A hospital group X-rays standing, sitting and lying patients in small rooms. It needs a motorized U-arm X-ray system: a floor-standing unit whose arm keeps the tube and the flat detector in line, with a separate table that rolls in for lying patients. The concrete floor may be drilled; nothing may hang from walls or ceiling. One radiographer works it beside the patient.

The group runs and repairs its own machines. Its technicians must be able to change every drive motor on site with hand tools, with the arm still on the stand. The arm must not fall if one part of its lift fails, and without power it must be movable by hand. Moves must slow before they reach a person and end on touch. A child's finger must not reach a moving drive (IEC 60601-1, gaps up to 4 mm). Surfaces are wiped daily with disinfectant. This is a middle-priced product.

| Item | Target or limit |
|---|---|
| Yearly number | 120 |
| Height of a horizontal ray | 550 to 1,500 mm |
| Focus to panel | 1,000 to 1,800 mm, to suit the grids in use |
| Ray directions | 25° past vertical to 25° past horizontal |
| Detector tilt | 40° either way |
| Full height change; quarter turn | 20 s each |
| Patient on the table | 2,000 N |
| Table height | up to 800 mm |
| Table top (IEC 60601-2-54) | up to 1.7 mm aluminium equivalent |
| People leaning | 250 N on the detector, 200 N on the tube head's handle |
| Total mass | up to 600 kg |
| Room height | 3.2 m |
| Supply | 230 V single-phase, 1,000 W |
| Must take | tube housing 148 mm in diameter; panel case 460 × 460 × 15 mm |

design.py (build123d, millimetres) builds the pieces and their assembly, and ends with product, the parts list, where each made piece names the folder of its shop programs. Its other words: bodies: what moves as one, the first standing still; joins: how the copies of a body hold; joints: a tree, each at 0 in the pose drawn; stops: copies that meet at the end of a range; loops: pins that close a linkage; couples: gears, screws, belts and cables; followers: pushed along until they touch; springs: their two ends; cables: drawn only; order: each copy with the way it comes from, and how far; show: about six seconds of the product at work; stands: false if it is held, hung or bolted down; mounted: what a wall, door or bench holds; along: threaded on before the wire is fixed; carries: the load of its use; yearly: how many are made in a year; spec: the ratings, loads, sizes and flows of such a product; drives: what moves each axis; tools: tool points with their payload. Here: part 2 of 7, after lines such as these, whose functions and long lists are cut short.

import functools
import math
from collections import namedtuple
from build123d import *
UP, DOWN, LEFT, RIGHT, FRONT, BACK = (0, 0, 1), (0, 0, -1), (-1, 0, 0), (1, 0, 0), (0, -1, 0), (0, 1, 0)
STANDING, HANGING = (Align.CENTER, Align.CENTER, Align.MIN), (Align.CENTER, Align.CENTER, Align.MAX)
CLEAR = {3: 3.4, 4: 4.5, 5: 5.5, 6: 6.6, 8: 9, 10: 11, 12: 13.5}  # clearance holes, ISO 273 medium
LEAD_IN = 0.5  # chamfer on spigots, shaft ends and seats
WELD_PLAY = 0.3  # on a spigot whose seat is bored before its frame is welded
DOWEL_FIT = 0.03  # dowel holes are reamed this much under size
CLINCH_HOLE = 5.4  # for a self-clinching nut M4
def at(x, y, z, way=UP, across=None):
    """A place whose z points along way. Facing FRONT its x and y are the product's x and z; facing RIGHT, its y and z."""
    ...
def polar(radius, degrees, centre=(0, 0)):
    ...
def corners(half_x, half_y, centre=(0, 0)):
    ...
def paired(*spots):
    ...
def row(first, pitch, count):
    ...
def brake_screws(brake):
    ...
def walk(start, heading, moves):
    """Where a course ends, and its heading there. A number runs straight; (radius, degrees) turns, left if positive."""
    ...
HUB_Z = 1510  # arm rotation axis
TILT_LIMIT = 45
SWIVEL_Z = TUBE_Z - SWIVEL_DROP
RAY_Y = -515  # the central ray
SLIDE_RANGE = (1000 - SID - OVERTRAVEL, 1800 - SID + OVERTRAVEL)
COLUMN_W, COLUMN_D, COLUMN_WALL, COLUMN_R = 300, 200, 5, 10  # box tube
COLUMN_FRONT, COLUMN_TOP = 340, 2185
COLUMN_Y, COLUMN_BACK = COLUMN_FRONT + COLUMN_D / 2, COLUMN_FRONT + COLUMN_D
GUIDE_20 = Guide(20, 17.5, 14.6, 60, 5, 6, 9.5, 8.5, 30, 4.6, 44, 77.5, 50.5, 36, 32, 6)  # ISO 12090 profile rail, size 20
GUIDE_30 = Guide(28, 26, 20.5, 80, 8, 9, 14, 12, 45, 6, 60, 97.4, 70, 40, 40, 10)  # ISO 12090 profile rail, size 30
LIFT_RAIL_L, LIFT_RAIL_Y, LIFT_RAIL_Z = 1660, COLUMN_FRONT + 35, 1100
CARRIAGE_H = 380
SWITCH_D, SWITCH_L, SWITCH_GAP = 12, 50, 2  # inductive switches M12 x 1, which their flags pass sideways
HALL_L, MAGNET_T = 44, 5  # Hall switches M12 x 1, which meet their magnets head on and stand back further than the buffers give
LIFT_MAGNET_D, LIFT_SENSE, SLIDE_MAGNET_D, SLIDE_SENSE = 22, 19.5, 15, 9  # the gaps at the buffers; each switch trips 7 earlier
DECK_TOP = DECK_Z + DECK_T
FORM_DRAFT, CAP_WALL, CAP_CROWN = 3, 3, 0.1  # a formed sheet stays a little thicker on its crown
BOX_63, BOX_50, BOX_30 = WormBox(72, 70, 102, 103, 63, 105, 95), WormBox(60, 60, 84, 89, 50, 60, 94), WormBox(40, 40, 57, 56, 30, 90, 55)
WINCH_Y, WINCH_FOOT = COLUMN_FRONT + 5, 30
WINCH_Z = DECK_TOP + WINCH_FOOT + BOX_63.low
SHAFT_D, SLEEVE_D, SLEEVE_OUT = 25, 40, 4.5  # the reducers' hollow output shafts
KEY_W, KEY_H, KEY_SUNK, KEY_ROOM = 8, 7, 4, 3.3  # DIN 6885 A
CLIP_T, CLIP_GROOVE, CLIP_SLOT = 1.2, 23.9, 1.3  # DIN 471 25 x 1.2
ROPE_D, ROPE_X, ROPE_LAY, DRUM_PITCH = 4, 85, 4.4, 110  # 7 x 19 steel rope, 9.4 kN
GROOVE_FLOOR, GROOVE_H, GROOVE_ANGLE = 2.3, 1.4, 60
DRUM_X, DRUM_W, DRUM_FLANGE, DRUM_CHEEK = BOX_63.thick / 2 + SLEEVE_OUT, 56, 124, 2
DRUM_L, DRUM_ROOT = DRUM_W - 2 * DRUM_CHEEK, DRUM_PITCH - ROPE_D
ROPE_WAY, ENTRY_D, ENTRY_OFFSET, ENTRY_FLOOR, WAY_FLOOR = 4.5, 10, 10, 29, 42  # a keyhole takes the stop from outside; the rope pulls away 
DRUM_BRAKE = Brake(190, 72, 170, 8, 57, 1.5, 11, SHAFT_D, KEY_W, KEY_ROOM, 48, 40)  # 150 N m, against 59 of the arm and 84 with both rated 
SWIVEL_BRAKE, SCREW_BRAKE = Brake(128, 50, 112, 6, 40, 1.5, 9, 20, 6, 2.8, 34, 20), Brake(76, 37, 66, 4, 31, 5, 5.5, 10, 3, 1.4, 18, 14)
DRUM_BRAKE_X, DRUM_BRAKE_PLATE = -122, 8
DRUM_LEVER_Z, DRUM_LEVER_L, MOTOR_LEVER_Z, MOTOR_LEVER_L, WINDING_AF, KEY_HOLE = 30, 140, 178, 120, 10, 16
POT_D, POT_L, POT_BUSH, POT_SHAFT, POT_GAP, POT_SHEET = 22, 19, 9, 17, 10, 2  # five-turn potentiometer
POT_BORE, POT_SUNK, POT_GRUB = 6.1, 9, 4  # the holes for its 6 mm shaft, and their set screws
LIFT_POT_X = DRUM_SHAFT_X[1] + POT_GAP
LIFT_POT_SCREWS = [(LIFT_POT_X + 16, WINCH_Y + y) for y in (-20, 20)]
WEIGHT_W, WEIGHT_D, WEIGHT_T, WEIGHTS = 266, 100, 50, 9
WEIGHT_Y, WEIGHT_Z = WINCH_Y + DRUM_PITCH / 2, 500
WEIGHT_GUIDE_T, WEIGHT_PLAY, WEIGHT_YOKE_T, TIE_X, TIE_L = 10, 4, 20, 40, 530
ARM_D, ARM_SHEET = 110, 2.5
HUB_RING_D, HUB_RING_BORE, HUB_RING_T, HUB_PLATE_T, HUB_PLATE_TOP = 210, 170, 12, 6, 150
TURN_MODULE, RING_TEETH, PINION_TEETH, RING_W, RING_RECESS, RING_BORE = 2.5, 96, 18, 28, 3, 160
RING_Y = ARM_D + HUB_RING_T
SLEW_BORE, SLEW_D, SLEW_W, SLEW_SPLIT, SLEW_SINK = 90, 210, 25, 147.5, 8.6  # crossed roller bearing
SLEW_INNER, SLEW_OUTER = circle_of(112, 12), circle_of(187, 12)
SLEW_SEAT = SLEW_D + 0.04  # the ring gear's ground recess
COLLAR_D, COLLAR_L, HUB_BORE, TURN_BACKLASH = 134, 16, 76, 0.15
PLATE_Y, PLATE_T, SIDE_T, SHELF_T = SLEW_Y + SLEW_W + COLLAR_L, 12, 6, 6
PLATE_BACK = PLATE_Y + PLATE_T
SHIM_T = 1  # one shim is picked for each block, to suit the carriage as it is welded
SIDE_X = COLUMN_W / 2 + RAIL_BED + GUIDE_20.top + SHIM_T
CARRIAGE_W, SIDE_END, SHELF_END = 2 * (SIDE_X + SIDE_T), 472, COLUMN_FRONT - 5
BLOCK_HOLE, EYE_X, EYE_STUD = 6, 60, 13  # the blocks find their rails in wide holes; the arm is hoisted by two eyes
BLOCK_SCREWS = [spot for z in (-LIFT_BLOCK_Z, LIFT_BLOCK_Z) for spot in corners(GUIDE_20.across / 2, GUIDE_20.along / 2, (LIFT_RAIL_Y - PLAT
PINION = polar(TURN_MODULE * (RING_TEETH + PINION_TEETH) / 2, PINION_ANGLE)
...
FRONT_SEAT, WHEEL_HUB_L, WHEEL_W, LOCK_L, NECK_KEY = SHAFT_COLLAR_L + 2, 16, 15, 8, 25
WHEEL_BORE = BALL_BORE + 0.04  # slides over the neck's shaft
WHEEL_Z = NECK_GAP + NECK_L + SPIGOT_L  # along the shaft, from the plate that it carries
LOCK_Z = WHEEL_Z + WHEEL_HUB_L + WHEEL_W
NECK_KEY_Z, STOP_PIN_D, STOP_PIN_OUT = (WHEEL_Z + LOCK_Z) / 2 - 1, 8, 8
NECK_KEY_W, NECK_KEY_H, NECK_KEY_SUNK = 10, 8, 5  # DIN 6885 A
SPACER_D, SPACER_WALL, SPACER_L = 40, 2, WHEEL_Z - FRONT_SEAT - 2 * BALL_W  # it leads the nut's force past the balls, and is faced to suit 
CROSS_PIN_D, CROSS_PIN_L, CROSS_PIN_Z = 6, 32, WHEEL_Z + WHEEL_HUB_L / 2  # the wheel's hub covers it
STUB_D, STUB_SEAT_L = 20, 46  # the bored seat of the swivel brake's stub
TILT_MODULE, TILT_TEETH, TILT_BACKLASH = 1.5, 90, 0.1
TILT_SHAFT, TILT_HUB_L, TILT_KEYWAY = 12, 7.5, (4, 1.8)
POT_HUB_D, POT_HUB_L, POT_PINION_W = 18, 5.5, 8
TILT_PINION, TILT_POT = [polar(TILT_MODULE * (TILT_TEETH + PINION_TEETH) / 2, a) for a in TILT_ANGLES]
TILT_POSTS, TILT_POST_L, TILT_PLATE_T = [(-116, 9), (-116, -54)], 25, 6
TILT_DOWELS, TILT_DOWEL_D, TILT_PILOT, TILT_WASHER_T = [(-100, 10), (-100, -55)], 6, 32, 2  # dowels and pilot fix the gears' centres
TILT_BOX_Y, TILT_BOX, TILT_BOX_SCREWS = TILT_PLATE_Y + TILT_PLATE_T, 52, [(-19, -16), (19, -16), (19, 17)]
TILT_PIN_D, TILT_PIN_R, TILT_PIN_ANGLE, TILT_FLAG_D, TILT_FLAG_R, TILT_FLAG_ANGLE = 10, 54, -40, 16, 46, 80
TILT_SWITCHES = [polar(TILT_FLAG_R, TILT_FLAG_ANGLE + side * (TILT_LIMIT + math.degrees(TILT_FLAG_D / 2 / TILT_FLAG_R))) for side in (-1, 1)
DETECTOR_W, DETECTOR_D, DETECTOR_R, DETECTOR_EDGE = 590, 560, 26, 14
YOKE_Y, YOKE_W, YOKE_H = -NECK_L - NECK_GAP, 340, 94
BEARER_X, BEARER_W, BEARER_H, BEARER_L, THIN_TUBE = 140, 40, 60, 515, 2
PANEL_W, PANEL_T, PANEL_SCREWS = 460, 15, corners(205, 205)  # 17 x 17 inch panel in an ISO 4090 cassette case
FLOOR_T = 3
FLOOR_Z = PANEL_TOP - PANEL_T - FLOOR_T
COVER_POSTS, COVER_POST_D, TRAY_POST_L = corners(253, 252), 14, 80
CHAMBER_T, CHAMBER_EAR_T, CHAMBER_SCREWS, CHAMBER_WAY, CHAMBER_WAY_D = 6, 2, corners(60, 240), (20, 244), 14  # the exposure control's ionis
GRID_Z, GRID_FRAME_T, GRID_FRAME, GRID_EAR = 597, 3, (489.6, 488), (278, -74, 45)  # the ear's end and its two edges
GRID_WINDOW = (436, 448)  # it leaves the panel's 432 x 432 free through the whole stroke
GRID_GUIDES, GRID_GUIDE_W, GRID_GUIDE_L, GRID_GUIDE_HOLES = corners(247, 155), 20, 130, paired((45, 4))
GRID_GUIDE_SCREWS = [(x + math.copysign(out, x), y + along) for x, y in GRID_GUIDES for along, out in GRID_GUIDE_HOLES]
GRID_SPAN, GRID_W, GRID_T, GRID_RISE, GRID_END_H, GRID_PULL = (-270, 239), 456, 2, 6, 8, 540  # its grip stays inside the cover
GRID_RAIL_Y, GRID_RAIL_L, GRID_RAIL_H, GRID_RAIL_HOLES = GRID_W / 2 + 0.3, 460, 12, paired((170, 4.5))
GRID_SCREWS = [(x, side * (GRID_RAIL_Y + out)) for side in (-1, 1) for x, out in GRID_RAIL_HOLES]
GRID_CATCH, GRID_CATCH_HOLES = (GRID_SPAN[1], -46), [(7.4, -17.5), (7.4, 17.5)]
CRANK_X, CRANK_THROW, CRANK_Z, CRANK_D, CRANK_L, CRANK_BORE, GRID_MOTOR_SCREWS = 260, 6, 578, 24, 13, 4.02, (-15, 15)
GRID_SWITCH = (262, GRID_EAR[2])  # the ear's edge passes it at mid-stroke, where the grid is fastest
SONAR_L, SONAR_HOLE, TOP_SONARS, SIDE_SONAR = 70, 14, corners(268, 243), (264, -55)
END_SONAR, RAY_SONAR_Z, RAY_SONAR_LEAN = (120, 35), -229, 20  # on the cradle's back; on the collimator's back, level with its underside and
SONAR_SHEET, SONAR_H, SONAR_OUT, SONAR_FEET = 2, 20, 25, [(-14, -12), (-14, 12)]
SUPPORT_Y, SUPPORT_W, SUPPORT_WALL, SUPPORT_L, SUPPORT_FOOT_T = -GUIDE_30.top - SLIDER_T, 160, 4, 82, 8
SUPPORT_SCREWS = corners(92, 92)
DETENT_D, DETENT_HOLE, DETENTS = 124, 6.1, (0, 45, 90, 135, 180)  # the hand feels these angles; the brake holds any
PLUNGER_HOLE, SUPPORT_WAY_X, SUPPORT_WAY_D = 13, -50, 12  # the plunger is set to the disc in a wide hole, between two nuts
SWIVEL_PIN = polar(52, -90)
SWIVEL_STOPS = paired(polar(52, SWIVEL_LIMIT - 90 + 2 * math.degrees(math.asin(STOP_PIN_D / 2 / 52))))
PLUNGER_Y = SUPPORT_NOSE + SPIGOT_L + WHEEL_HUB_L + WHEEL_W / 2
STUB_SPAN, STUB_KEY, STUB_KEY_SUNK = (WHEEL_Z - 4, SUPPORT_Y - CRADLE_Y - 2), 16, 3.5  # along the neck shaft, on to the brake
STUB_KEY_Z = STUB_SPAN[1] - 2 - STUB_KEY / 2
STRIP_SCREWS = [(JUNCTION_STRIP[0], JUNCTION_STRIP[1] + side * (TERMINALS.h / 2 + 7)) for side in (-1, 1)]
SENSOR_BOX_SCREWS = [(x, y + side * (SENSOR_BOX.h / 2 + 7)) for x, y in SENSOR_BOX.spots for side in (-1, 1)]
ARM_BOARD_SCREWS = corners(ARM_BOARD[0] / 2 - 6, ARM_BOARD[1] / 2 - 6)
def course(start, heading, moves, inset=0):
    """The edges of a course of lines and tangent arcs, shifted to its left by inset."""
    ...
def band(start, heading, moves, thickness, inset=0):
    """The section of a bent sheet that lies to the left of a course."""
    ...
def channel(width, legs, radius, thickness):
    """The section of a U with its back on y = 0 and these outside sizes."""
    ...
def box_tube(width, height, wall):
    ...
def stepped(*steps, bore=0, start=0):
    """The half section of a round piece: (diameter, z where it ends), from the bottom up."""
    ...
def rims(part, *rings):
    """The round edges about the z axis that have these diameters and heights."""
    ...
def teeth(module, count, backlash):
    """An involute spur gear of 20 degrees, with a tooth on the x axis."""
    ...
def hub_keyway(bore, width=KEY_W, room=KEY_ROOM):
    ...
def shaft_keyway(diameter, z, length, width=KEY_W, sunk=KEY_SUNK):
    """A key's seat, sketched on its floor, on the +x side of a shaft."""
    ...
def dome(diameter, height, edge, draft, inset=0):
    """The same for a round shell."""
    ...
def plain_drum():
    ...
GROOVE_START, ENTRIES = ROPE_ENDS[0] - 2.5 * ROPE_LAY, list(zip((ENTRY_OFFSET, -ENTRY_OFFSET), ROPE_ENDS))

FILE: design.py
def make_drum():
    """Its right-hand groove passes over both keyholes."""
    root, height = DRUM_ROOT / 2, GROOVE_H + 0.2
    flare = height * math.tan(math.radians(GROOVE_ANGLE / 2))
    with BuildPart() as turn:
        with BuildLine() as path:
            Helix(ROPE_LAY, ROPE_LAY, root)
        with BuildSketch(Plane.XZ):
            Polygon((root, -GROOVE_FLOOR / 2), (root + height, -GROOVE_FLOOR / 2 - flare), (root + height, GROOVE_FLOOR / 2 + flare), (root, GROOVE_FLOOR / 2), align=None)
        sweep(path=path.line, is_frenet=True)
    with BuildPart() as drum:
        add(plain_drum())
        for z in row(GROOVE_START, ROPE_LAY, math.ceil((DRUM_L - GROOVE_START) / ROPE_LAY)):
            with Locations((0, 0, z)):
                add(turn.part, mode=Mode.SUBTRACT)
        with BuildSketch(Plane.YZ.offset(-ENTRY_FLOOR)), Locations(ENTRIES):
            Circle(ENTRY_D / 2)
        extrude(amount=-root, mode=Mode.SUBTRACT)
        with BuildSketch(Plane.YZ.offset(-WAY_FLOOR)), Locations([(y / 2, z) for y, z in ENTRIES]):
            SlotCenterToCenter(ENTRY_OFFSET, ROPE_WAY)
        extrude(amount=-root, mode=Mode.SUBTRACT)
    return drum.part


def make_drum_cheek():
    with BuildPart() as cheek:
        with BuildSketch():
            Circle(DRUM_FLANGE / 2)
            Circle(SHAFT_D / 2 + 0.15, mode=Mode.SUBTRACT)
        extrude(amount=DRUM_CHEEK)
    return cheek.part


def make_drum_brake_plate():
    """It stands on the deck, and the drum shaft is lowered into its slot. Its origin is the brake's seat; y runs down."""
    foot, top = WINCH_Z - DECK_TOP, DRUM_BRAKE.d / 3
    with BuildPart() as plate:
        with BuildSketch():
            with Locations((0, (foot - top) / 2)):
                Rectangle(DRUM_BRAKE.d, foot + top)
            fillet(vertices().group_by(Axis.Y)[0], 15)
            with Locations((0, -top)):
                SlotCenterToCenter(2 * top, SHAFT_D + 8, rotation=90, mode=Mode.SUBTRACT)
        extrude(amount=-DRUM_BRAKE_PLATE)
        with Locations(brake_screws(DRUM_BRAKE)):
            Hole(DRUM_BRAKE.screw / 2)
    return plate.part


def make_lift_pot_bracket():
    """Its origin is the potentiometer's seat."""
    with BuildPart() as bracket:
        with BuildSketch(Plane.XZ):
            add(band((-POT_SHEET, 14), -90, [WINCH_Z - DECK_TOP + 14 - 2 * POT_SHEET, (2 * POT_SHEET, 90), 24], POT_SHEET))
        extrude(amount=28, both=True)
        with Locations(at(0, 0, 0, RIGHT)):
            Hole(5.1, 3)
        with Locations([(x - LIFT_POT_X, y - WINCH_Y) for x, y in LIFT_POT_SCREWS]):
            Hole(CLEAR[4] / 2)
    return bracket.part


def make_weight():
    with BuildPart() as weight:
        Box(WEIGHT_W, WEIGHT_D, WEIGHT_T, align=STANDING)
        with Locations(paired((TIE_X, 0))):
            Hole(7)
    return weight.part


def make_weight_guide():
    """It slides in the column's corners, and leaves the rail screws and the cables free."""
    width, depth = COLUMN_W - 2 * COLUMN_WALL - WEIGHT_PLAY, COLUMN_D - 2 * COLUMN_WALL - WEIGHT_PLAY
    with BuildPart() as guide:
        with BuildSketch():
            with Locations((0, COLUMN_Y - WEIGHT_Y)):
                RectangleRounded(width, depth, 8)
            with Locations((0, WEIGHT_D / 2 + 60)):
                RectangleRounded(width - 36, 110, 10, mode=Mode.SUBTRACT)
            with Locations(paired((width / 2, LIFT_RAIL_Y - WEIGHT_Y))):
                Circle(8, mode=Mode.SUBTRACT)
            with Locations(paired((TIE_X, 0))):
                Circle(CLEAR[12] / 2, mode=Mode.SUBTRACT)
        extrude(amount=WEIGHT_GUIDE_T)
    return guide.part


def make_weight_yoke():
    with BuildPart() as yoke:
        with BuildSketch():
            RectangleRounded(2 * ROPE_X + 40, 60, 10)
        extrude(amount=WEIGHT_YOKE_T)
        with Locations(paired((TIE_X, 0))):
            Hole(CLEAR[12] / 2)
        with Locations(paired((ROPE_X, 0))):
            Hole(4)
    return yoke.part


# ================================================================ Lift carriage
def whole_carriage_plate():
    """Its origin is the hub, on its back."""
    with BuildPart() as plate:
        with BuildSketch():
            with Locations((0, LID_T / 2)):
                Rectangle(CARRIAGE_W, CARRIAGE_H - LID_T)
            fillet(vertices().group_by(Axis.Y)[-1], 3)
        extrude(amount=PLATE_T)
        with Locations([at(x, LID_T - CARRIAGE_H / 2, PLATE_T / 2, FRONT) for x in LID_SCREWS]):
            Hole(2.5, 12)
        with Locations([at(side * EYE_X, CARRIAGE_H / 2, PLATE_T / 2, BACK) for side in (-1, 1)]):
            Hole(4, EYE_STUD + 5)
        Hole(SLEW_BORE / 2)
        with Locations(PINION):
            Hole(TURN_PILOT / 2)
            with Locations(TURN_BOX_SCREWS):
                Hole(4)
        with Locations(SLEW_INNER):
            Hole(CLEAR[8] / 2)
        with Locations(GUARD_SCREWS):
            Hole(CLEAR[4] / 2)
        with Locations(TURN_SWITCHES):
            Hole(SWITCH_D / 2)
        with Locations(TURN_STOPS):
            Hole((TURN_STOP_D - DOWEL_FIT) / 2)
    return plate.part


def make_carriage_plate():
    with BuildPart() as plate:
        add(whole_carriage_plate())
        with Locations(PINION):
            Box(DROP_W, CARRIAGE_H, 2 * PLATE_T, align=(Align.CENTER, Align.MAX, Align.CENTER), mode=Mode.SUBTRACT)
    return plate.part


def carriage_side(junction):
    """Its origin is at the hub's height on its front edge, on the inner face. Its y runs up on the junction box's side, and down on the other."""
    with BuildPart() as side:
        with BuildSketch():
            Rectangle(SIDE_END - PLATE_BACK, CARRIAGE_H, align=(Align.MIN, Align.CENTER))
            fillet(vertices().group_by(Axis.X)[-1], 20)
            with Locations((0, (-1 if junction else 1) * (CARRIAGE_H - LID_T) / 2)):  # the floor's notch
                Rectangle(SHELF_END - PLATE_BACK + 1, LID_T, align=(Align.MIN, Align.CENTER), mode=Mode.SUBTRACT)
        extrude(amount=SIDE_T)
        with Locations(BLOCK_SCREWS):
            Hole(BLOCK_HOLE / 2)
        if junction:
            with Locations([(y - PLATE_BACK, JUNCTION_Z - HUB_Z + z) for y, z in JUNCTION_SCREWS], (CARRIAGE_EARTH[0] - PLATE_BACK, CARRIAGE_EARTH[1] - HUB_Z)):
                Hole(2.5)
            with Locations([(y - PLATE_BACK, z - HUB_Z) for y, z in STRIP_SCREWS]):
                Hole(2)
            with Locations((JUNCTION_WAY[0] - PLATE_BACK, JUNCTION_WAY[1] - HUB_Z)):
                Hole(JUNCTION_WAY_D / 2)
    return side.part


def make_left_carriage_side():
    return carriage_side(junction=False)


def make_right_carriage_side():
    return carriage_side(junction=True)


def make_block_shim():
    with BuildPart() as shim:
        with BuildSketch():
            RectangleRounded(GUIDE_20.steel, GUIDE_20.block, 2)
            with Locations(corners(GUIDE_20.along / 2, GUIDE_20.across / 2)):
                Circle(CLEAR[5] / 2, mode=Mode.SUBTRACT)
        extrude(amount=SHIM_T)
    return shim.part


def make_carriage_floor():
    """It laps under the plate and both sides, which take the buffer's blow. Its origin is under the column's face."""
    with BuildPart() as floor:
        with BuildSketch():
            with Locations((0, (PLATE_Y + SHELF_END) / 2 - COLUMN_FRONT)):
                Rectangle(CARRIAGE_W, SHELF_END - PLATE_Y)
                with Locations(paired((115, 0))), GridLocations(8, 1, 10, 1):  # air for the motor
                    SlotOverall(80, SLOT_W, rotation=90, mode=Mode.SUBTRACT)
        extrude(amount=LID_T)
        with Locations([(x, PLATE_Y + PLATE_T / 2 - COLUMN_FRONT) for x in LID_SCREWS]):
            Hole(CLEAR[5] / 2)
    return floor.part


def make_floor_tongue():
    with BuildPart() as tongue:
        with BuildSketch():
            Rectangle(DROP_W - 1.5, TONGUE_TOP + CARRIAGE_H / 2 - LID_T, align=(Align.CENTER, Align.MIN))
            fillet(vertices().group_by(Axis.Y)[-1], 3)
        extrude(amount=PLATE_T - 2)
    return tongue.part


def make_carriage_roof():
    with BuildPart() as roof:
        with BuildSketch():
            with Locations((0, (PLATE_BACK + SHELF_END) / 2 - COLUMN_FRONT)):
                Rectangle(2 * SIDE_X, SHELF_END - PLATE_BACK)
                with Locations(paired((142, 0))), GridLocations(8, 1, 7, 1):  # the load cells' leads pass the middle ones
                    SlotOverall(80, SLOT_W, rotation=90, mode=Mode.SUBTRACT)
            with Locations(paired((ROPE_X, ROPE_U - 6))):  # the hanger's spacer tilts in it as the pawl bites
                SlotOverall(29, 16, rotation=90, mode=Mode.SUBTRACT)
            with Locations(paired(*[(ROPE_X + side * (CATCH_GRIP - LUG_T) / 2, y) for side in (-1, 1) for y in LUG_TABS])):
                Rectangle(LUG_T + 0.4, LUG_TAB_W + 0.4, mode=Mode.SUBTRACT)
        extrude(amount=SHELF_T)
        with Locations(paired((ROPE_X, CATCH_SPRING[0]))):
            Hole(SPRING_D / 2 + 0.5, SPRING_SEAT)
    return roof.part


def make_wiper_lip():
    """It is cut to the column's outline. Its origin is under the column's face."""
    with BuildPart() as lip:
        with BuildSketch():
            with Locations((0, sum(LIP_SPAN) / 2)):
                Rectangle(2 * SIDE_X, LIP_SPAN[1] - LIP_SPAN[0])
            with Locations((0, COLUMN_D / 2)):
                RectangleRounded(COLUMN_W + 2 * LIP_GAP, COLUMN_D + 2 * LIP_GAP, COLUMN_R + LIP_GAP, mode=Mode.SUBTRACT)
        extrude(amount=LIP_T)
    return lip.part


def make_side_lip():
    with BuildPart() as lip:
        Box(SIDE_LIP_W, SIDE_LIP_SPAN[1] - SIDE_LIP_SPAN[0], CARRIAGE_H)
    return lip.part


def make_catch_lug():
    with BuildPart() as lug:
        with BuildSketch():
            Polygon((-104, SHELF_Z), (-104, 131), (-72, 131), (-12, 144), (-12, SHELF_Z), align=None)
            fillet(vertices().filter_by(lambda v: v.Y < SHELF_Z - 1), 8)
            with Locations([(y, SHELF_Z) for y in LUG_TABS]):
                Rectangle(LUG_TAB_W, 2 * SHELF_T - 2)
        extrude(amount=LUG_T)
        with Locations(CATCH_PIVOT):
            Hole(CATCH_PIN / 2 + 0.1)
        with Locations(CATCH_SWITCH):
            Hole(SWITCH_D / 2)
    return lug.part


def make_catch_pawl():
    """The rope holds its heel up against the roof. If the rope slackens, the spring swings its teeth into the column, and the load rolls them in further."""
    spiral = [(CAM_R * math.exp(math.radians(k * CAM_STEP / 2) * math.tan(math.radians(CAM_ANGLE))) - CAM_GULLET * (k % 2), -CAM_DROP - k * CAM_STEP / 2) for k in range(2 * CAM_TEETH - 1)]
    cam = [polar(radius, angle, CATCH_PIVOT) for radius, angle in spiral[::-1]]
    with BuildPart() as pawl:
        with BuildSketch():
            Polygon(*cam, (-18, 173), (-38, PAWL_BACK), (-67, PAWL_BACK), (-71, SHELF_Z), (-80, SHELF_Z), (-80, CATCH_SPRING[1] + 3),
                    (-99, CATCH_SPRING[1] + 3), (-99, 153), (-76, 153), (-60, 143), (-24, 143), align=None)
            fillet(vertices().filter_by(lambda v: v.X < CATCH_PIVOT[0] / 2 and v.Y < SHELF_Z), 1.5)
            fillet([vertices().sort_by_distance(gullet)[0] for gullet in cam[1::2]], 0.6)
        extrude(amount=PAWL_T / 2, both=True)
        with Locations(CATCH_PIVOT):
            Hole(CATCH_PIN / 2)
        with Locations(at(ROPE_U, PAWL_BACK, 0, BACK)):
            Hole(4, 22)
        with Locations(at(CATCH_SPRING[0], CATCH_SPRING[1] + 3, 0, BACK)):
            Hole(SPRING_D / 2 + 0.5, 3)
    return pawl.part


def make_catch_spring():
    with BuildPart() as spring:
        revolve(stepped((SPRING_D, SPRING_L), bore=SPRING_D - 2 * SPRING_WIRE), Axis.Z)
    return spring.part


def make_rope_hanger():
    """A slice of box tube. It stands on its pawl, and the rope's spring bears on its top from below."""
    with BuildPart() as hanger:
        with BuildSketch(Plane.YZ), Locations((0, HANGER_H / 2)):
            add(box_tube(HANGER_W, HANGER_H, HANGER_WALL))
        extrude(amount=HANGER_L / 2, both=True)
        Hole(CLEAR[8] / 2)
    return hanger.part


def make_hub_sleeve():
    """It spaces the bearing's inner ring off the carriage, and centres it. Its origin is on the carriage's face."""
    with BuildPart() as sleeve:
        revolve(stepped((SLEW_BORE - 0.1, 0), (COLLAR_D, COLLAR_L), (SLEW_BORE - 0.03, COLLAR_L + 12), bore=HUB_BORE, start=-10), Axis.Z)
        chamfer(rims(sleeve, (SLEW_BORE - 0.1, -10), (SLEW_BORE - 0.03, COLLAR_L + 12), (COLLAR_D, 0), (COLLAR_D, COLLAR_L)), LEAD_IN)
        with Locations(SLEW_INNER):
            Hole(CLEAR[8] / 2)
    return sleeve.part


def make_ring_gear():
    """Its origin is on its back."""
    with BuildPart() as gear:
        extrude(teeth(TURN_MODULE, RING_TEETH, TURN_BACKLASH), RING_W, dir=UP)
        with Locations((0, 0, RING_W)):
            Cylinder((HUB_RING_BORE - WELD_PLAY) / 2, SPIGOT_L, align=STANDING)
        Hole(RING_BORE / 2)
        Hole(SLEW_SEAT / 2, RING_RECESS)
        chamfer(rims(gear, (HUB_RING_BORE - WELD_PLAY, RING_W + SPIGOT_L), (SLEW_SEAT, 0)), LEAD_IN)
        with Locations(SLEW_OUTER):
            Hole(CLEAR[8] / 2)
    return gear.part


def make_pinion_shaft():
    """Its origin is the teeth's front end, and z runs back."""
    shoulder, end = TURN_BOX_Y - BOX_50.thick / 2 - SLEEVE_OUT - RING_Y, PINION_END - RING_Y
    clip = shoulder + BOX_50.thick + 2 * SLEEVE_OUT
    with BuildPart() as shaft:
        revolve(stepped((PINION_NECK, shoulder), (SHAFT_D - 0.03, clip), (CLIP_GROOVE, clip + CLIP_SLOT), (SHAFT_D - 0.03, end), start=RING_W), Axis.Z)
        chamfer(rims(shaft, (SHAFT_D - 0.03, end)), LEAD_IN)
        extrude(teeth(TURN_MODULE, PINION_TEETH, TURN_BACKLASH), RING_W, dir=UP)
        extrude(shaft_keyway(SHAFT_D, TURN_BOX_Y - RING_Y, TURN_KEY), KEY_H, mode=Mode.SUBTRACT)
        with Locations((0, 0, end)):  # for the potentiometer's shaft
            Hole(POT_BORE / 2, POT_SUNK)
        with Locations(at(SHAFT_D / 2, 0, end - POT_GRUB, RIGHT)):
            Hole(2, SHAFT_D / 2)
    return shaft.part


def make_turn_pot_bracket():
    """Its origin is the potentiometer's seat; its feet stand on the reducer, toward -z."""
    height = TURN_POT_Y - TURN_BOX_Y - BOX_50.thick / 2
    leg = [17, (2 * POT_SHEET, 90), height - 4 * POT_SHEET, (POT_SHEET, -90)]
    with BuildPart() as bracket:
        with BuildSketch(Plane.XZ):
            add(band((-TURN_POT_FEET - 8, -height), 0, [*leg, 2 * (TURN_POT_FEET - 15), *leg[::-1]], POT_SHEET))
        extrude(amount=13, both=True)
        Hole(5.1)
        with Locations(paired((TURN_POT_FEET, 0))):
            Hole(CLEAR[4] / 2)
    return bracket.part


def make_stop_finger():
    with BuildPart() as finger:
        with BuildSketch():
            SlotArc(Edge.make_three_point_arc(*[polar(math.hypot(*SLEW_OUTER[0]), FINGER_ANGLE + a) for a in (-15, 0, 15)]), 26)
            with Locations(polar(sum(FINGER_SPAN) / 2, FINGER_ANGLE)):
                RectangleRounded(FINGER_SPAN[1] - FINGER_SPAN[0], FINGER_W, 3, rotation=FINGER_ANGLE)
            with Locations(FINGER_SCREWS):
                Circle(CLEAR[8] / 2, mode=Mode.SUBTRACT)
        extrude(amount=FINGER_T)
    return finger.part


GUARD_SHAPE = (GUARD_D, PLATE_Y - GUARD_Y - GUARD_GAP, 7, FORM_DRAFT)
SKIRT_SEAT = at(GUARD_D / 2 - GUARD_POST_R - (SKIRT_SCREW_Z - GUARD_GAP) * math.tan(math.radians(FORM_DRAFT)), 0, SKIRT_SCREW_Z, (1, 0, math.tan(math.radians(FORM_DRAFT))))  # from a post's foot


def make_gear_guard():
    """One half."""
    with BuildPart() as guard:
        add(dome(*GUARD_SHAPE))
        add(dome(*GUARD_SHAPE, GUARD_WALL), mode=Mode.SUBTRACT)
        Hole(GUARD_HOLE / 2)
        split(bisect_by=Plane((0, GUARD_GAP / 2, 0), z_dir=BACK))
        with Locations([Rot(0, 0, angle) * Pos(GUARD_POST_R, 0, -GUARD_GAP) * SKIRT_SEAT for angle in GUARD_ANGLES[:3]]):
            Hole(CLEAR[4] / 2, 2 * GUARD_WALL)
    return guard.part


def make_guard_post():
    with BuildPart() as post:
        Cylinder(GUARD_POST_D / 2, GUARD_POST_L, align=STANDING)
        Hole(2, 13)
        with Locations(SKIRT_SEAT):
            Hole(2, 2 * GUARD_POST_D)
    return post.part


def junction_wall():
    """The junction box's hat section: x out from the carriage, y up."""
    side = [(JUNCTION_SHEET, -90), JUNCTION_W - JUNCTION_R - 2 * JUNCTION_SHEET, (JUNCTION_R, 90)]
    moves = [JUNCTION_FLANGE, *side, JUNCTION_H - 2 * JUNCTION_R, *side[::-1], JUNCTION_FLANGE]
    return (JUNCTION_SHEET, -JUNCTION_H / 2 - JUNCTION_SHEET - JUNCTION_FLANGE), 90, moves


JUNCTION_SIDE = at(JUNCTION_W, 0, (JUNCTION_Y[0] - JUNCTION_Y[1]) / 2, RIGHT, DOWN)

def make_junction_box():
    """Its origin is on the carriage's side, at its front end; z runs toward the viewer."""
    with BuildPart() as box:
        extrude(band(*junction_wall(), JUNCTION_SHEET), JUNCTION_Y[1] - JUNCTION_Y[0], dir=DOWN)
        with Locations([at(0, z, JUNCTION_Y[0] - y, RIGHT) for y, z in JUNCTION_SCREWS]):
            Hole(CLEAR[5] / 2, 3)
        for y, hose in zip(HOSE_Y, (THIN_HOSE, THICK_HOSE, THICK_HOSE)):
            with Locations(at(HOSE_X - CARRIAGE_W / 2, -JUNCTION_H / 2, JUNCTION_Y[0] - y, BACK)):
                Hole(hose.thread / 2 + 0.25, 3)
        with BuildSketch(Plane(JUNCTION_SIDE)):
            RectangleRounded(*JUNCTION_WINDOW, 10)
        extrude(amount=-JUNCTION_SHEET, mode=Mode.SUBTRACT)
        with Locations(JUNCTION_SIDE), Locations(JUNCTION_LID_SCREWS):
            Hole(CLINCH_HOLE / 2, 3)
    return box.part


def make_junction_lid():
    with BuildPart() as lid:
        with BuildSketch():
            RectangleRounded(*JUNCTION_LID, 8)
            with Locations(JUNCTION_LID_SCREWS):
                Circle(CLEAR[4] / 2, mode=Mode.SUBTRACT)
        extrude(amount=COVER_SHEET)
    return lid.part


def make_junction_end():
    with BuildPart() as end:
        with BuildSketch():
            with Locations((JUNCTION_SHEET / 4, 0)):
                Rectangle(JUNCTION_W - 1.25 * JUNCTION_SHEET, JUNCTION_H - 2 * JUNCTION_SHEET, align=(Align.MIN, Align.CENTER))
            fillet(vertices().group_by(Axis.X)[-1], JUNCTION_R - JUNCTION_SHEET)
        extrude(amount=JUNCTION_SHEET)
    return end.part


# ================================================================ Sickle arm: the origin of its sheets is the hub, and z runs toward the viewer
@functools.cache
def sickle():
    edges = [edge for rim in (LEFT_WALL, OUTER_RIM, TIP_RIM, INNER_RIM, RIGHT_WALL) for edge in course(*rim)]
    with BuildSketch() as outline:
        make_face([*edges, Edge.make_line(edges[-1] @ 1, edges[0] @ 0)])
    return outline.sketch


def make_front_cheek():
    with BuildPart() as cheek:
        with BuildSketch():
            add(sickle())
            with Locations([(0, RAIL_Z - HUB_Z + z) for z in RAIL_HOLES]):
                Circle(CLEAR[8] / 2, mode=Mode.SUBTRACT)
            with Locations(TIP):
                Circle(NECK_PILOT / 2 + 0.5, mode=Mode.SUBTRACT)
                with Locations(NECK_SCREWS):
                    Circle(CLEAR[6] / 2, mode=Mode.SUBTRACT)
        extrude(amount=ARM_SHEET)
    return cheek.part


def make_rear_cheek():
    with BuildPart() as cheek:
        with BuildSketch():
            add(sickle())
            Circle(HUB_RING_BORE / 2 - 4, mode=Mode.SUBTRACT)
            with Locations(HATCH):
                RectangleRounded(HATCH_W, HATCH_H, 10, mode=Mode.SUBTRACT)
            with Locations(TIP):
                Circle(TIP_R - 8.5, mode=Mode.SUBTRACT)
                with Locations((-119, -22.5)):
                    RectangleRounded(238, 84, 20, mode=Mode.SUBTRACT)
            with Locations([(x, z - HUB_Z) for x, z in BED_SCREWS]):
                Circle(BED_HOLE / 2, mode=Mode.SUBTRACT)
            with Locations([(x, NUT_Z - HUB_Z + z) for x, z in BLADE_SCREWS]):
                Circle(KEY_HOLE / 2, mode=Mode.SUBTRACT)
            with Locations([(x, BEAM_TOP - BEAM_CAP_DOWN) for x in BEAM_CAP_SCREWS]):
                Circle(CLEAR[4] / 2, mode=Mode.SUBTRACT)
        extrude(amount=ARM_SHEET)
        with Locations([(HATCH[0] + x, HATCH[1] + z) for x, z in HATCH_SCREWS], [(x, TIP[1] + z) for x, z in TIP_SCREWS]):
            Hole(CLINCH_HOLE / 2)
    return cheek.part


def arm_rim(rim, sheet=ARM_SHEET):
    with BuildPart() as strip:
        extrude(band(*rim, sheet), ARM_ROOM, dir=UP)
    return strip.part


def make_left_wall():
    return arm_rim(LEFT_WALL)


def make_outer_rim():
    return arm_rim(OUTER_RIM)


def make_tip_rim():
    return arm_rim(TIP_RIM)


def make_inner_rim():
    return arm_rim(INNER_RIM)


def make_right_wall():
    end = at(BELT_HATCH_X, SHOULDER_BOTTOM, ARM_ROOM / 2, FRONT)
    with BuildPart() as wall:
        add(arm_rim(RIGHT_WALL, RIGHT_SHEET))
        with BuildSketch(Plane((BEAM_W / 2, 0, BED_BACK), x_dir=DOWN, z_dir=RIGHT)):
            with Locations((SCREW_Y, NUT_Z + (sum(SLIDE_RANGE) + sum(BLADE_SPAN)) / 2 - HUB_Z)):
                SlotOverall(SLIDE_RANGE[1] - SLIDE_RANGE[0] + BLADE_SPAN[1] - BLADE_SPAN[0] + 2 * SLOT_END, SLOT_W, rotation=90)
            with Locations((ARM_HOSE[0], ARM_HOSE[1] - HUB_Z)):
                Circle(THIN_HOSE.thread / 2 + 0.25)
        extrude(amount=-RIGHT_SHEET, mode=Mode.SUBTRACT)
        with BuildSketch(Plane(end)):
            RectangleRounded(BELT_HATCH_L, BELT_HATCH_W, 10)
        extrude(amount=-RIGHT_SHEET, mode=Mode.SUBTRACT)
        with Locations(end), Locations(BELT_HATCH_SCREWS):
            Hole(CLINCH_HOLE / 2, 2 * RIGHT_SHEET)
    return wall.part


def arm_rib(length):
    with BuildPart() as rib:
        with BuildSketch():
            Rectangle(length, ARM_ROOM)
            Circle(RIB_WAY_D / 2, mode=Mode.SUBTRACT)
        extrude(amount=ARM_SHEET)
    return rib.part


def make_root_rib():
    with BuildPart() as rib:
        add(arm_rib(SHOULDER_INSIDE[1] - SHOULDER_INSIDE[0]))
        with Locations((ARM_EARTH_Z - HUB_Z - sum(SHOULDER_INSIDE) / 2, 0)):
            Hole(CLEAR[5] / 2)
    return rib.part


def make_bow_rib():
    return arm_rib(BOW_RIB_L)


def make_rail_ladder():
    """It lies inside the front cheek, welded at its edges and windows, and leads the tube head's twist from the rail to both walls."""
    with BuildPart() as ladder:
        with BuildSketch():
            with Locations((sum(BEAM_INSIDE) / 2, 0)):
                Rectangle(BEAM_INSIDE[1] - BEAM_INSIDE[0], RAIL_L)
            with GridLocations(LADDER_WINDOW[0] + 2 * SPINE_W, LADDER_PITCH, 2, 6):
                RectangleRounded(*LADDER_WINDOW, 15, mode=Mode.SUBTRACT)
            with Locations([(0, z) for z in RAIL_HOLES]):
                Circle(CLEAR[8] / 2, mode=Mode.SUBTRACT)
        extrude(amount=LADDER_T)
    return ladder.part


def make_hub_plate():
    """It lies on the rear cheek, round the hub ring, and leads the arm's overhang from the ring to the walls and the root rib. The margin takes the weld."""
    margin = 4
    right, left, top, bottom = BEAM_W / 2 - margin, ROOT_RIB_X - margin, SHOULDER_TOP - margin, SHOULDER_BOTTOM + margin
    with BuildPart() as plate:
        with BuildSketch():
            Polygon((right, bottom), (right, HUB_PLATE_TOP), (-right, HUB_PLATE_TOP), (-right, top), (left, top), (left, bottom), align=None)
            root = vertices().group_by(Axis.X)[-1].sort_by(Axis.Y)[0]
            fillet([vertex for vertex in vertices() if vertex != root], 10)
            fillet(vertices().group_by(Axis.X)[-1].sort_by(Axis.Y)[0], ROOT_R - margin)
            Circle((HUB_RING_D + WELD_PLAY) / 2, mode=Mode.SUBTRACT)
        extrude(amount=HUB_PLATE_T)
    return plate.part


def make_spine():
    with BuildPart() as spine:
        Box(RAIL_L, SPINE_W, SPINE_T, align=STANDING)
        with Locations([(x, 0) for x in RAIL_HOLES]):
            Hole(GUIDE_30.screw / 2)
    return spine.part


def make_hub_ring():
    with BuildPart() as ring:
        revolve(stepped((HUB_RING_D, HUB_RING_T), bore=HUB_RING_BORE), Axis.Z)
        chamfer(rims(ring, (HUB_RING_BORE, 0)), LEAD_IN)
        with Locations(SLEW_OUTER):
            Hole(4)
    return ring.part


def make_tip_plate():
    with BuildPart() as plate:
        with BuildSketch():
            Circle(TIP_R - 12)
            with Locations((-65, -22.5)):
                RectangleRounded(130, 88, 12)
            sweep = TILT_LIMIT + OVERRUN  # the tilt gear's stop pin runs in this slot
            SlotArc(Edge.make_three_point_arc(*[polar(TILT_PIN_R, TILT_PIN_ANGLE + a) for a in (-sweep, 0, sweep)]), TILT_PIN_D + 1.5, mode=Mode.SUBTRACT)
        extrude(amount=NECK_PLATE)
        Hole(NECK_PILOT / 2)
        with Locations(NECK_SCREWS):
            Hole(CLEAR[6] / 2)
        with Locations(TILT_POSTS):
            Hole(3)
        with Locations(TILT_DOWELS):
            Hole((TILT_DOWEL_D - DOWEL_FIT) / 2)
    return plate.part


def make_beam_cap():
    """Its origin is the middle of its top; y runs down."""
    with BuildPart() as cap:
        extrude(channel(ARM_ROOM, 24, 2 * ARM_SHEET, ARM_SHEET), (BEAM_INSIDE[1] - BEAM_INSIDE[0]) / 2 - 0.3, both=True)
        with Locations(at(SCREW_Y - ARM_D / 2, 0, sum(BEAM_INSIDE) / 2 - SCREW_X, FRONT)):  # a socket winds the screw through it
            Hole(KEY_HOLE / 2, 2 * ARM_SHEET)
        with Locations([at(ARM_ROOM / 2, BEAM_CAP_DOWN, sum(BEAM_INSIDE) / 2 - x, RIGHT) for x in BEAM_CAP_SCREWS]):
            Hole(CLINCH_HOLE / 2, 2 * ARM_SHEET)
    return cap.part


def make_shoulder_hatch():
    with BuildPart() as hatch:
        with BuildSketch():
            RectangleRounded(HATCH_W + 32, HATCH_H + 20, 12)
            with Locations(HATCH_SCREWS):
                Circle(CLEAR[4] / 2, mode=Mode.SUBTRACT)
            with Locations(ARM_BOARD_SCREWS):
                Circle(2.1, mode=Mode.SUBTRACT)
        extrude(amount=COVER_SHEET)
    return hatch.part


def make_belt_hatch():
    with BuildPart() as hatch:
        with BuildSketch():
            RectangleRounded(BELT_HATCH_L + 40, BELT_HATCH_W + 16, 12)
            with Locations(BELT_HATCH_SCREWS):
                Circle(CLEAR[4] / 2, mode=Mode.SUBTRACT)
        extrude(amount=COVER_SHEET)
    return hatch.part


def make_tip_hatch():
    with BuildPart() as hatch:
        with BuildSketch():
            Circle(TIP_R - 1)
            with Locations((-128, -22.5)):
                RectangleRounded(256, 112, 26)
            with Locations(TIP_SCREWS):
                Circle(CLEAR[4] / 2, mode=Mode.SUBTRACT)
        extrude(amount=COVER_SHEET)
    return hatch.part


# ================================================================ Tube slide
def make_slide_bed():
    """The screw drive is built on it and slid into the beam's end; unplugged, it draws out again with the arm level. Its origin is on the arm's face, at the foot's top."""
    span, bend = BED_HEAD - BED_FOOT, 2 * BED_T
    with BuildPart() as bed:
        with BuildSketch(Plane.YZ):
            add(band((BED_FRONT, -BED_T), 0, [BED_BACK - BED_FRONT - bend, (bend, 90), span + 2 * BED_T - 2 * bend, (bend, 90), BED_BACK - 20 - bend], BED_T))
        extrude(amount=BEAM_W / 2, both=True)
        with BuildSketch(Plane.XZ):
            Polygon((-113, -20), (82, -20), (82, 200), (98, 240), (98, span + 20), (-6, span + 20), (-6, 290), (-113, 183), align=None)
            with Locations((BLADE_SCREWS[0][0] + 4, NUT_Z - BED_FOOT)):  # the way to the blade's screws
                RectangleRounded(30, NUT_BLOCK_H + 6, 6, mode=Mode.SUBTRACT)
        extrude(amount=-ARM_D, mode=Mode.INTERSECT)
        with BuildSketch(Plane.XY.offset(-BED_T)):
            with Locations((-SPINE_W / 2 - 2, 0)):  # it passes the spine
                Rectangle(SCREW_X + SPINE_W / 2 + 2, 20, align=(Align.MIN, Align.MIN))
            with Locations((SLIDE_MOTOR_X, SCREW_Y)):
                SlotCenterToCenter(2 * BELT_SET, 40.2)
        extrude(amount=BED_T, mode=Mode.SUBTRACT)
        with BuildSketch(Plane.XY.offset(-BED_T)):  # the screw is laid in from the front
            with Locations((SCREW_X, 0)):
                SlotCenterToCenter(2 * SCREW_Y, SCREW_D + 6, rotation=90)
        extrude(amount=span + 2 * BED_T, mode=Mode.SUBTRACT)
        with Locations((SCREW_X, SCREW_Y)):
            with Locations(END_SCREWS):
                Hole(2.5, 2 * BED_T)
                with Locations((0, 0, span)):
                    Hole(SUPPORT_HOLE / 2, 2 * BED_T)
            with Locations(BRAKE_POSTS):
                Hole(2.5, 2 * BED_T)
        with Locations(SLIDE_SWITCH):
            Hole(SWITCH_D / 2)
        with Locations([(SLIDE_MOTOR_X + x, SCREW_Y + y) for x, y in SLIDE_MOTOR_SCREWS]):
            Hole(3 + BELT_SET, 2 * BED_T)
        with Locations(WIRE_SPOT), Locations(WIRE_SCREWS):
            Hole(CLEAR[4] / 2, 2 * BED_T)
        with Locations([at(x, BED_BACK, z - BED_FOOT, BACK) for x, z in BED_SCREWS]):
            Hole(2.5, 2 * BED_T)
    return bed.part


def make_screw_brake_plate():
    """Its origin is the screw's axis, on its underside."""
    (x, y), _ = BRAKE_POSTS
    with BuildPart() as plate:
        with BuildSketch():
            Circle(SCREW_BRAKE.d / 2)
            SlotCenterPoint((0, 0), (x, y), 13)
            Circle(SCREW_BRAKE.hub / 2, mode=Mode.SUBTRACT)
            with Locations(BRAKE_POSTS):
                Circle(CLEAR[5] / 2, mode=Mode.SUBTRACT)
        extrude(amount=BRAKE_PLATE_T)
        with Locations([(x, -y) for x, y in brake_screws(SCREW_BRAKE)]):
            Hole(SCREW_BRAKE.screw / 2)
    return plate.part


def make_nut_block():
    """Its origin is its middle, on the screw's axis."""
    with BuildPart() as block:
        with Locations((sum(NUT_BLOCK_X) / 2 - SCREW_X, sum(NUT_BLOCK_Y) / 2 - SCREW_Y)):
            Box(NUT_BLOCK_X[1] - NUT_BLOCK_X[0], NUT_BLOCK_Y[1] - NUT_BLOCK_Y[0], NUT_BLOCK_H)
        Hole(NUT_D / 2 + 0.25)
        with Locations([(x, y, -NUT_BLOCK_H / 2) for x, y in NUT_SCREWS]):
            Hole(3, 18)
        with Locations((WIRE_SPOT[0] - SCREW_X, WIRE_SPOT[1] - SCREW_Y, -NUT_BLOCK_H / 2)):
            Hole(2, 12)
        with Locations([(SLIDE_SWITCH[0] - SCREW_X, SLIDE_SWITCH[1] - SCREW_Y, side * NUT_BLOCK_H / 2) for side in (-1, 1)]):
            Hole(SLIDE_MAGNET_D / 2 + 0.25, MAGNET_T)
        with Locations((BLADE_X[0] - 1 - SCREW_X, BLADE_Y - SCREW_Y)):  # the blade's seat
            Box(NUT_BLOCK_X[1], NUT_BLOCK_Y[1], NUT_BLOCK_H, align=(Align.MIN, Align.MIN, Align.CENTER), mode=Mode.SUBTRACT)
        with Locations([at(x - SCREW_X, BLADE_Y - SCREW_Y, z, BACK) for x, z in BLADE_SCREWS]):
            Hole(4)
    return block.part


def make_drive_link():
    """It reaches round the beam from the slider to the blade. Its origin is on the arm's face, at the nut's height."""
    front, low, (knee, high) = SUPPORT_Y - 3, LINK_SCREWS[0] - 13, BLADE_SPAN
    with BuildPart() as link:
        with BuildSketch():
            Polygon((front, low), (front + 22, low), (LINK_KNEE, knee), (BLADE_Y, knee), (BLADE_Y, high), (front, high), align=None)
            fillet(vertices().filter_by(lambda v: v.X < BLADE_Y - 1), 6)
            with Locations([(SUPPORT_Y + SLIDER_T / 2, z) for z in LINK_SCREWS]):
                Circle(LINK_HOLE / 2, mode=Mode.SUBTRACT)
        extrude(amount=LINK_T)
    return link.part


def make_link_blade():
    """It is welded on the link's rear edge, and reaches through the wall's slot to the nut's block. Its origin is the beam's middle, at the nut's height."""
    (inner, outer), (low, high), half = BLADE_X, BLADE_SPAN, NUT_BLOCK_H / 2
    with BuildPart() as blade:
        with BuildSketch():
            Polygon((inner, -half), (NUT_BLOCK_X[1] - 4, -half), (NUT_BLOCK_X[1] + 2, low), (outer, low), (outer, high), (inner + high - half, high), (inner, half), align=None)
            fillet(vertices().filter_by(lambda v: v.X < outer - 1), 3)
            with Locations(BLADE_SCREWS):
                Circle(CLEAR[8] / 2, mode=Mode.SUBTRACT)
        extrude(amount=BLADE_T)
    return blade.part


def make_slider():
    """Its origin is the swivel axis, on its back."""
    with BuildPart() as slider:
        with BuildSketch():
            with Locations((sum(SLIDER_X) / 2, sum(SLIDER_SPAN) / 2 - SWIVEL_Z)):
                RectangleRounded(SLIDER_X[1] - SLIDER_X[0], SLIDER_SPAN[1] - SLIDER_SPAN[0], 6)
        extrude(amount=SLIDER_T)
        with Locations([(x, z, SLIDER_T) for x, z in SLIDER_SCREWS]):
            CounterSinkHole(CLEAR[8] / 2, 1.12 * 8, counter_sink_angle=90)
        with Locations(SUPPORT_SCREWS):
            Hole(4)
        with Locations(brake_screws(SWIVEL_BRAKE)):
            Hole(SWIVEL_BRAKE.screw / 2)
        with Locations([at(SLIDER_X[1], NUT_Z - SWIVEL_Z + z, SLIDER_T / 2, RIGHT) for z in LINK_SCREWS]):
            Hole(3, 22)
    return slider.part


def make_support_foot():
    with BuildPart() as foot:
        with BuildSketch():
            RectangleRounded(SUPPORT_W + 48, SUPPORT_W + 48, 12)
            Circle(SWIVEL_BRAKE.d / 2 + 5, mode=Mode.SUBTRACT)
            with Locations(SUPPORT_SCREWS):
                Circle(CLEAR[8] / 2, mode=Mode.SUBTRACT)
        extrude(amount=SUPPORT_FOOT_T)
    return foot.part


def make_support_box():
    with BuildPart() as box:
        with BuildSketch():
            add(box_tube(SUPPORT_W, SUPPORT_W, SUPPORT_WALL))
        extrude(amount=SUPPORT_L)
        with Locations(at(0, SUPPORT_W / 2, SUPPORT_Y - SUPPORT_FOOT_T - PLUNGER_Y, BACK)):
            Hole(PLUNGER_HOLE / 2, 2 * SUPPORT_WALL)
        with Locations(at(SUPPORT_WAY_X, SUPPORT_W / 2, SUPPORT_L / 2, BACK)):
            Hole(SUPPORT_WAY_D / 2, 2 * SUPPORT_WALL)
    return box.part


def make_support_nose():
    with BuildPart() as nose:
        with BuildSketch():
            RectangleRounded(SUPPORT_W, SUPPORT_W, 2 * SUPPORT_WALL)
        extrude(amount=NECK_PLATE)
        Hole(NECK_PILOT / 2)
        with Locations(NECK_SCREWS):
            Hole(CLEAR[6] / 2)
        with Locations(SWIVEL_STOPS):
            Hole((STOP_PIN_D - DOWEL_FIT) / 2)
    return nose.part


# ================================================================ Neck: z runs back from the plate that the shaft carries
def make_neck():
    back = NECK_GAP + NECK_L
    with BuildPart() as neck:
        revolve(stepped((NECK_D, back), (NECK_PILOT - NECK_PLAY, WHEEL_Z), bore=NECK_BORE, start=NECK_GAP), Axis.Z)
        Hole(BALL_D / 2, FRONT_SEAT + BALL_W)
        with Locations((0, 0, WHEEL_Z)):
            Hole(BALL_D / 2, BALL_W)
        chamfer(rims(neck, (BALL_D, NECK_GAP), (BALL_D, WHEEL_Z), (NECK_PILOT - NECK_PLAY, WHEEL_Z), (NECK_D, NECK_GAP), (NECK_D, back)), LEAD_IN)
        with Locations([(x, y, back) for x, y in NECK_SCREWS]):
            Hole(3, 20)
    return neck.part


def make_neck_shaft():
    end = LOCK_Z + LOCK_L + 1.5
    with BuildPart() as shaft:
        revolve(stepped((SHAFT_PILOT - 0.04, 0), (SHAFT_COLLAR, SHAFT_COLLAR_L), (42, FRONT_SEAT), (BALL_BORE + 0.01, FRONT_SEAT + BALL_W + 2), (BALL_BORE, end),
                        bore=SHAFT_BORE, start=-SPIGOT_L), Axis.Z)
        with Locations((0, 0, end)):
            Hole(STUB_D / 2, STUB_SEAT_L)
        chamfer(rims(shaft, (SHAFT_PILOT - 0.04, -SPIGOT_L), (SHAFT_COLLAR, 0), (SHAFT_BORE, -SPIGOT_L), (STUB_D, end)), LEAD_IN)
        chamfer(rims(shaft, (BALL_BORE, end)), 1)
        extrude(shaft_keyway(BALL_BORE, NECK_KEY_Z, NECK_KEY, NECK_KEY_W, NECK_KEY_SUNK), NECK_KEY_H, mode=Mode.SUBTRACT)
        with Locations(SHAFT_SCREWS):
            Hole(4, 20)
        with Locations(at(0, 0, CROSS_PIN_Z, BACK)):
            Hole(CROSS_PIN_D / 2 + 0.01, BALL_BORE)
    return shaft.part


def make_bearing_spacer():
    with BuildPart() as spacer:
        revolve(stepped((SPACER_D, SPACER_L), bore=SPACER_D - 2 * SPACER_WALL), Axis.Z)
    return spacer.part


def make_brake_stub():
    """It is pinned in the swivel's neck shaft, and carries the brake's disc."""
    with BuildPart() as stub:
        revolve(stepped((STUB_D - 0.04, STUB_SPAN[1]), start=STUB_SPAN[0]), Axis.Z)
        chamfer(stub.edges().filter_by(GeomType.CIRCLE), 1)
        extrude(shaft_keyway(STUB_D, STUB_KEY_Z, STUB_KEY, SWIVEL_BRAKE.key, STUB_KEY_SUNK), SWIVEL_BRAKE.key, mode=Mode.SUBTRACT)
        with Locations(at(0, 0, CROSS_PIN_Z, BACK)):
            Hole((CROSS_PIN_D - DOWEL_FIT) / 2, STUB_D)
    return stub.part


def neck_wheel(outline):
    """A wheel on the neck shaft. Its hub bears on the rear bearing's inner ring, at z = 0."""
    with BuildPart() as wheel:
        revolve(stepped((46, 2), (52, WHEEL_HUB_L)), Axis.Z)
        extrude(Plane.XY.offset(WHEEL_HUB_L) * outline, WHEEL_W, dir=UP)
        Hole(WHEEL_BORE / 2)
        chamfer(rims(wheel, (WHEEL_BORE, 0), (WHEEL_BORE, WHEEL_HUB_L + WHEEL_W), (46, 0)), LEAD_IN)
        extrude(hub_keyway(BALL_BORE, NECK_KEY_W), WHEEL_HUB_L + WHEEL_W, mode=Mode.SUBTRACT)
    return wheel.part


def make_tilt_gear():
    with BuildPart() as gear:
        add(neck_wheel(teeth(TILT_MODULE, TILT_TEETH, TILT_BACKLASH)))
        with Locations(polar(TILT_PIN_R, -TILT_PIN_ANGLE)):
            Hole((TILT_PIN_D - DOWEL_FIT) / 2)
        with Locations(polar(TILT_FLAG_R, -TILT_FLAG_ANGLE)):  # the limit switches drop out over this hole
            Hole(TILT_FLAG_D / 2)
    return gear.part


def make_detent_disc():
    with BuildPart() as disc:
        add(neck_wheel(Face(Wire.make_circle(DETENT_D / 2))))
        with Locations((SWIVEL_PIN[0], -SWIVEL_PIN[1])):
            Hole((STOP_PIN_D - DOWEL_FIT) / 2)
        with Locations([at(*polar(DETENT_D / 2, -a), WHEEL_HUB_L + WHEEL_W / 2, (*polar(1, -a), 0), UP) for a in DETENTS]):
            Hole(DETENT_HOLE / 2, 4)
    return disc.part


# ================================================================ Detector tilt drive
def make_tilt_motor_plate():
    with BuildPart() as plate:
        with BuildSketch():
            Circle(TIP_R - 12)
            with Locations((-64, -22.5)):
                RectangleRounded(128, 82, 12)
            Circle(29, mode=Mode.SUBTRACT)
            with Locations(TILT_POSTS):
                Circle(CLEAR[6] / 2, mode=Mode.SUBTRACT)
        extrude(amount=TILT_PLATE_T)
        with Locations(TILT_PINION):
            Hole(TILT_PILOT / 2)
            with Locations(TILT_BOX_SCREWS):
                Hole(2.5)
        with Locations(TILT_DOWELS):
            Hole(TILT_DOWEL_D / 2 + 0.01)
        with Locations(TILT_POT):
            Hole(5)
        with Locations(polar(TILT_FLAG_R, TILT_FLAG_ANGLE)):  # a pin through it into the gear's hole locks the detector level
            Hole(TILT_FLAG_D / 2)
        with Locations(TILT_SWITCHES):
            Hole(SWITCH_D / 2)
    return plate.part


def make_tilt_pinion():
    """Its origin is the end of its hub."""
    with BuildPart() as pinion:
        Cylinder(11, TILT_HUB_L, align=STANDING)
        extrude(Plane.XY.offset(TILT_HUB_L) * teeth(TILT_MODULE, PINION_TEETH, TILT_BACKLASH), WHEEL_W + 1, dir=UP)
        Hole(TILT_SHAFT / 2)
        chamfer(rims(pinion, (TILT_SHAFT, 0)), LEAD_IN)
        extrude(hub_keyway(TILT_SHAFT, *TILT_KEYWAY), 30, mode=Mode.SUBTRACT)
        with Locations(at(-11, 0, TILT_HUB_L / 2, LEFT)):
            Hole(2, 8)
    return pinion.part


def make_pot_pinion():
    with BuildPart() as pinion:
        Cylinder(POT_HUB_D / 2, POT_HUB_L, align=STANDING)
        extrude(Plane.XY.offset(POT_HUB_L) * teeth(TILT_MODULE, PINION_TEETH, TILT_BACKLASH), POT_PINION_W, dir=UP)
        Hole(POT_BORE / 2)
        with Locations(at(-POT_HUB_D / 2, 0, POT_HUB_L / 2, LEFT)):
            Hole(1.5, POT_HUB_D / 2)
    return pinion.part


# ================================================================ Detector: the origin of its flat pieces is on the central ray
def make_detector_yoke():
    with BuildPart() as yoke:
        with BuildSketch():
            RectangleRounded(YOKE_W, YOKE_H, 8)
        extrude(amount=NECK_PLATE)
        Hole(SHAFT_PILOT / 2)
        with Locations([(x, z, NECK_PLATE) for x, z in SHAFT_SCREWS]):
            CounterSinkHole(CLEAR[8] / 2, 1.12 * 8, counter_sink_angle=90)
    return yoke.part


def make_detector_bearer():
    with BuildPart() as bearer:
        with BuildSketch():
            add(box_tube(BEARER_W, BEARER_H, THIN_TUBE))
        extrude(amount=BEARER_L)
    return bearer.part


def make_detector_floor():
    back = YOKE_Y - NECK_PLATE - RAY_Y
    with BuildPart() as floor:
        with BuildSketch():
            RectangleRounded(DETECTOR_W - 28, 2 * back, 20)
            RectangleRounded(2 * BEARER_X - BEARER_W - 20, 400, 30, mode=Mode.SUBTRACT)
            with Locations(PANEL_SCREWS, GRID_GUIDE_SCREWS):
                Circle(CLEAR[4] / 2, mode=Mode.SUBTRACT)
            with Locations(CHAMBER_WAY):
                Circle(CHAMBER_WAY_D / 2, mode=Mode.SUBTRACT)
            with Locations(COVER_POSTS):
                Circle(CLEAR[5] / 2, mode=Mode.SUBTRACT)
            with Locations((CRANK_X, 0)):
                Circle(6.1, mode=Mode.SUBTRACT)
                with Locations([(0, y) for y in GRID_MOTOR_SCREWS]):
                    Circle(CLEAR[3] / 2, mode=Mode.SUBTRACT)
        extrude(amount=FLOOR_T)
        with Locations(CHAMBER_SCREWS, SENSOR_BOX_SCREWS, paired(*[(SIDE_SONAR[0] + x, SIDE_SONAR[1] + y) for x, y in SONAR_FEET])):
            Hole(2)
        with Locations(TOP_SONARS, GRID_SWITCH):
            Hole(SWITCH_D / 2)
    return floor.part

def grooved_section():
    """The groove opens toward -y."""
    low, half = GRID_Z - FLOOR_Z - FLOOR_T, GRID_GUIDE_W / 2
    high, top, floor = low + GRID_FRAME_T + 0.3, low + GRID_FRAME_T + 5, 8.1 - half
    return [(-half, 0), (half, 0), (half, top), (-half, top), (-half, high), (floor, high), (floor, low), (-half, low)]


def make_grid_guide():
    with BuildPart() as guide:
        with BuildSketch(Plane.YZ):
            Polygon(*grooved_section(), align=None)
        extrude(amount=GRID_GUIDE_L / 2, both=True)
        with Locations(GRID_GUIDE_HOLES):
            Hole(2, 15)
    return guide.part


def make_grid_frame():
    end, front, back = GRID_EAR
    with BuildPart() as frame:
        with BuildSketch():
            RectangleRounded(*GRID_FRAME, 6)
            with Locations((end, front)):
                RectangleRounded(50, back - front, 4, align=(Align.MAX, Align.MIN))
            RectangleRounded(*GRID_WINDOW, 4, mode=Mode.SUBTRACT)
            with Locations((CRANK_X, 0)):
                SlotCenterToCenter(2 * CRANK_THROW + 2, 6.3, mode=Mode.SUBTRACT)
        extrude(amount=GRID_FRAME_T)
        with Locations(GRID_SCREWS, [(GRID_CATCH[0] + x, GRID_CATCH[1] + y) for x, y in GRID_CATCH_HOLES]):
            Hole(1.5)
    return frame.part


def rail_section():
    """The groove's floor is y = 0, and it opens toward -y."""
    high = GRID_RISE + GRID_T + 0.3
    return [(-5, 0), (9, 0), (9, GRID_RAIL_H), (-5, GRID_RAIL_H), (-5, high), (0, high), (0, GRID_RISE), (-5, GRID_RISE)]


def make_grid_rail():
    with BuildPart() as rail:
        with BuildSketch(Plane.YZ):
            Polygon(*rail_section(), align=None)
        extrude(amount=GRID_RAIL_L / 2, both=True)
        with Locations(GRID_RAIL_HOLES):
            Hole(CLEAR[3] / 2)
    return rail.part


def sonar_course(lean, rise):
    return (-24, 0), 0, [24 - SONAR_SHEET, (2 * SONAR_SHEET, 90 - lean), rise - 2 * SONAR_SHEET]


def sonar_seat(lean=0):
    """Where the sensor passes its bracket's front; z is the way it looks."""
    (x, z), rising = walk(*sonar_course(lean, SONAR_H))
    ahead, up = polar(1, rising - 90)
    return at(x, 0, z, (ahead, 0, up))


def sonar_bracket(lean):
    """Its foot lies on z = 0, and its sensor looks toward +x, and down by lean."""
    with BuildPart() as bracket:
        with BuildSketch(Plane.XZ):
            add(band(*sonar_course(lean, SONAR_H + 12), SONAR_SHEET))
        extrude(amount=18, both=True)
        with Locations(sonar_seat(lean)):
            Hole(SWITCH_D / 2 + 0.15, 2 * SONAR_SHEET)
        with Locations(SONAR_FEET):
            Hole(CLEAR[4] / 2)
    return bracket.part


def make_sonar_bracket():
    return sonar_bracket(0)


def make_leaning_bracket():
    return sonar_bracket(RAY_SONAR_LEAN)


def make_grid_crank():
    with BuildPart() as crank:
        Cylinder(CRANK_D / 2, CRANK_L, align=STANDING)
        chamfer(crank.edges().filter_by(GeomType.CIRCLE), LEAD_IN)
        Hole(CRANK_BORE / 2)
        with Locations((0, CRANK_THROW)):
            Hole((6 - DOWEL_FIT) / 2)
        with Locations(at(0, -CRANK_D / 2, CRANK_L / 2, FRONT)):
            Hole(2, CRANK_D / 2)
    return crank.part
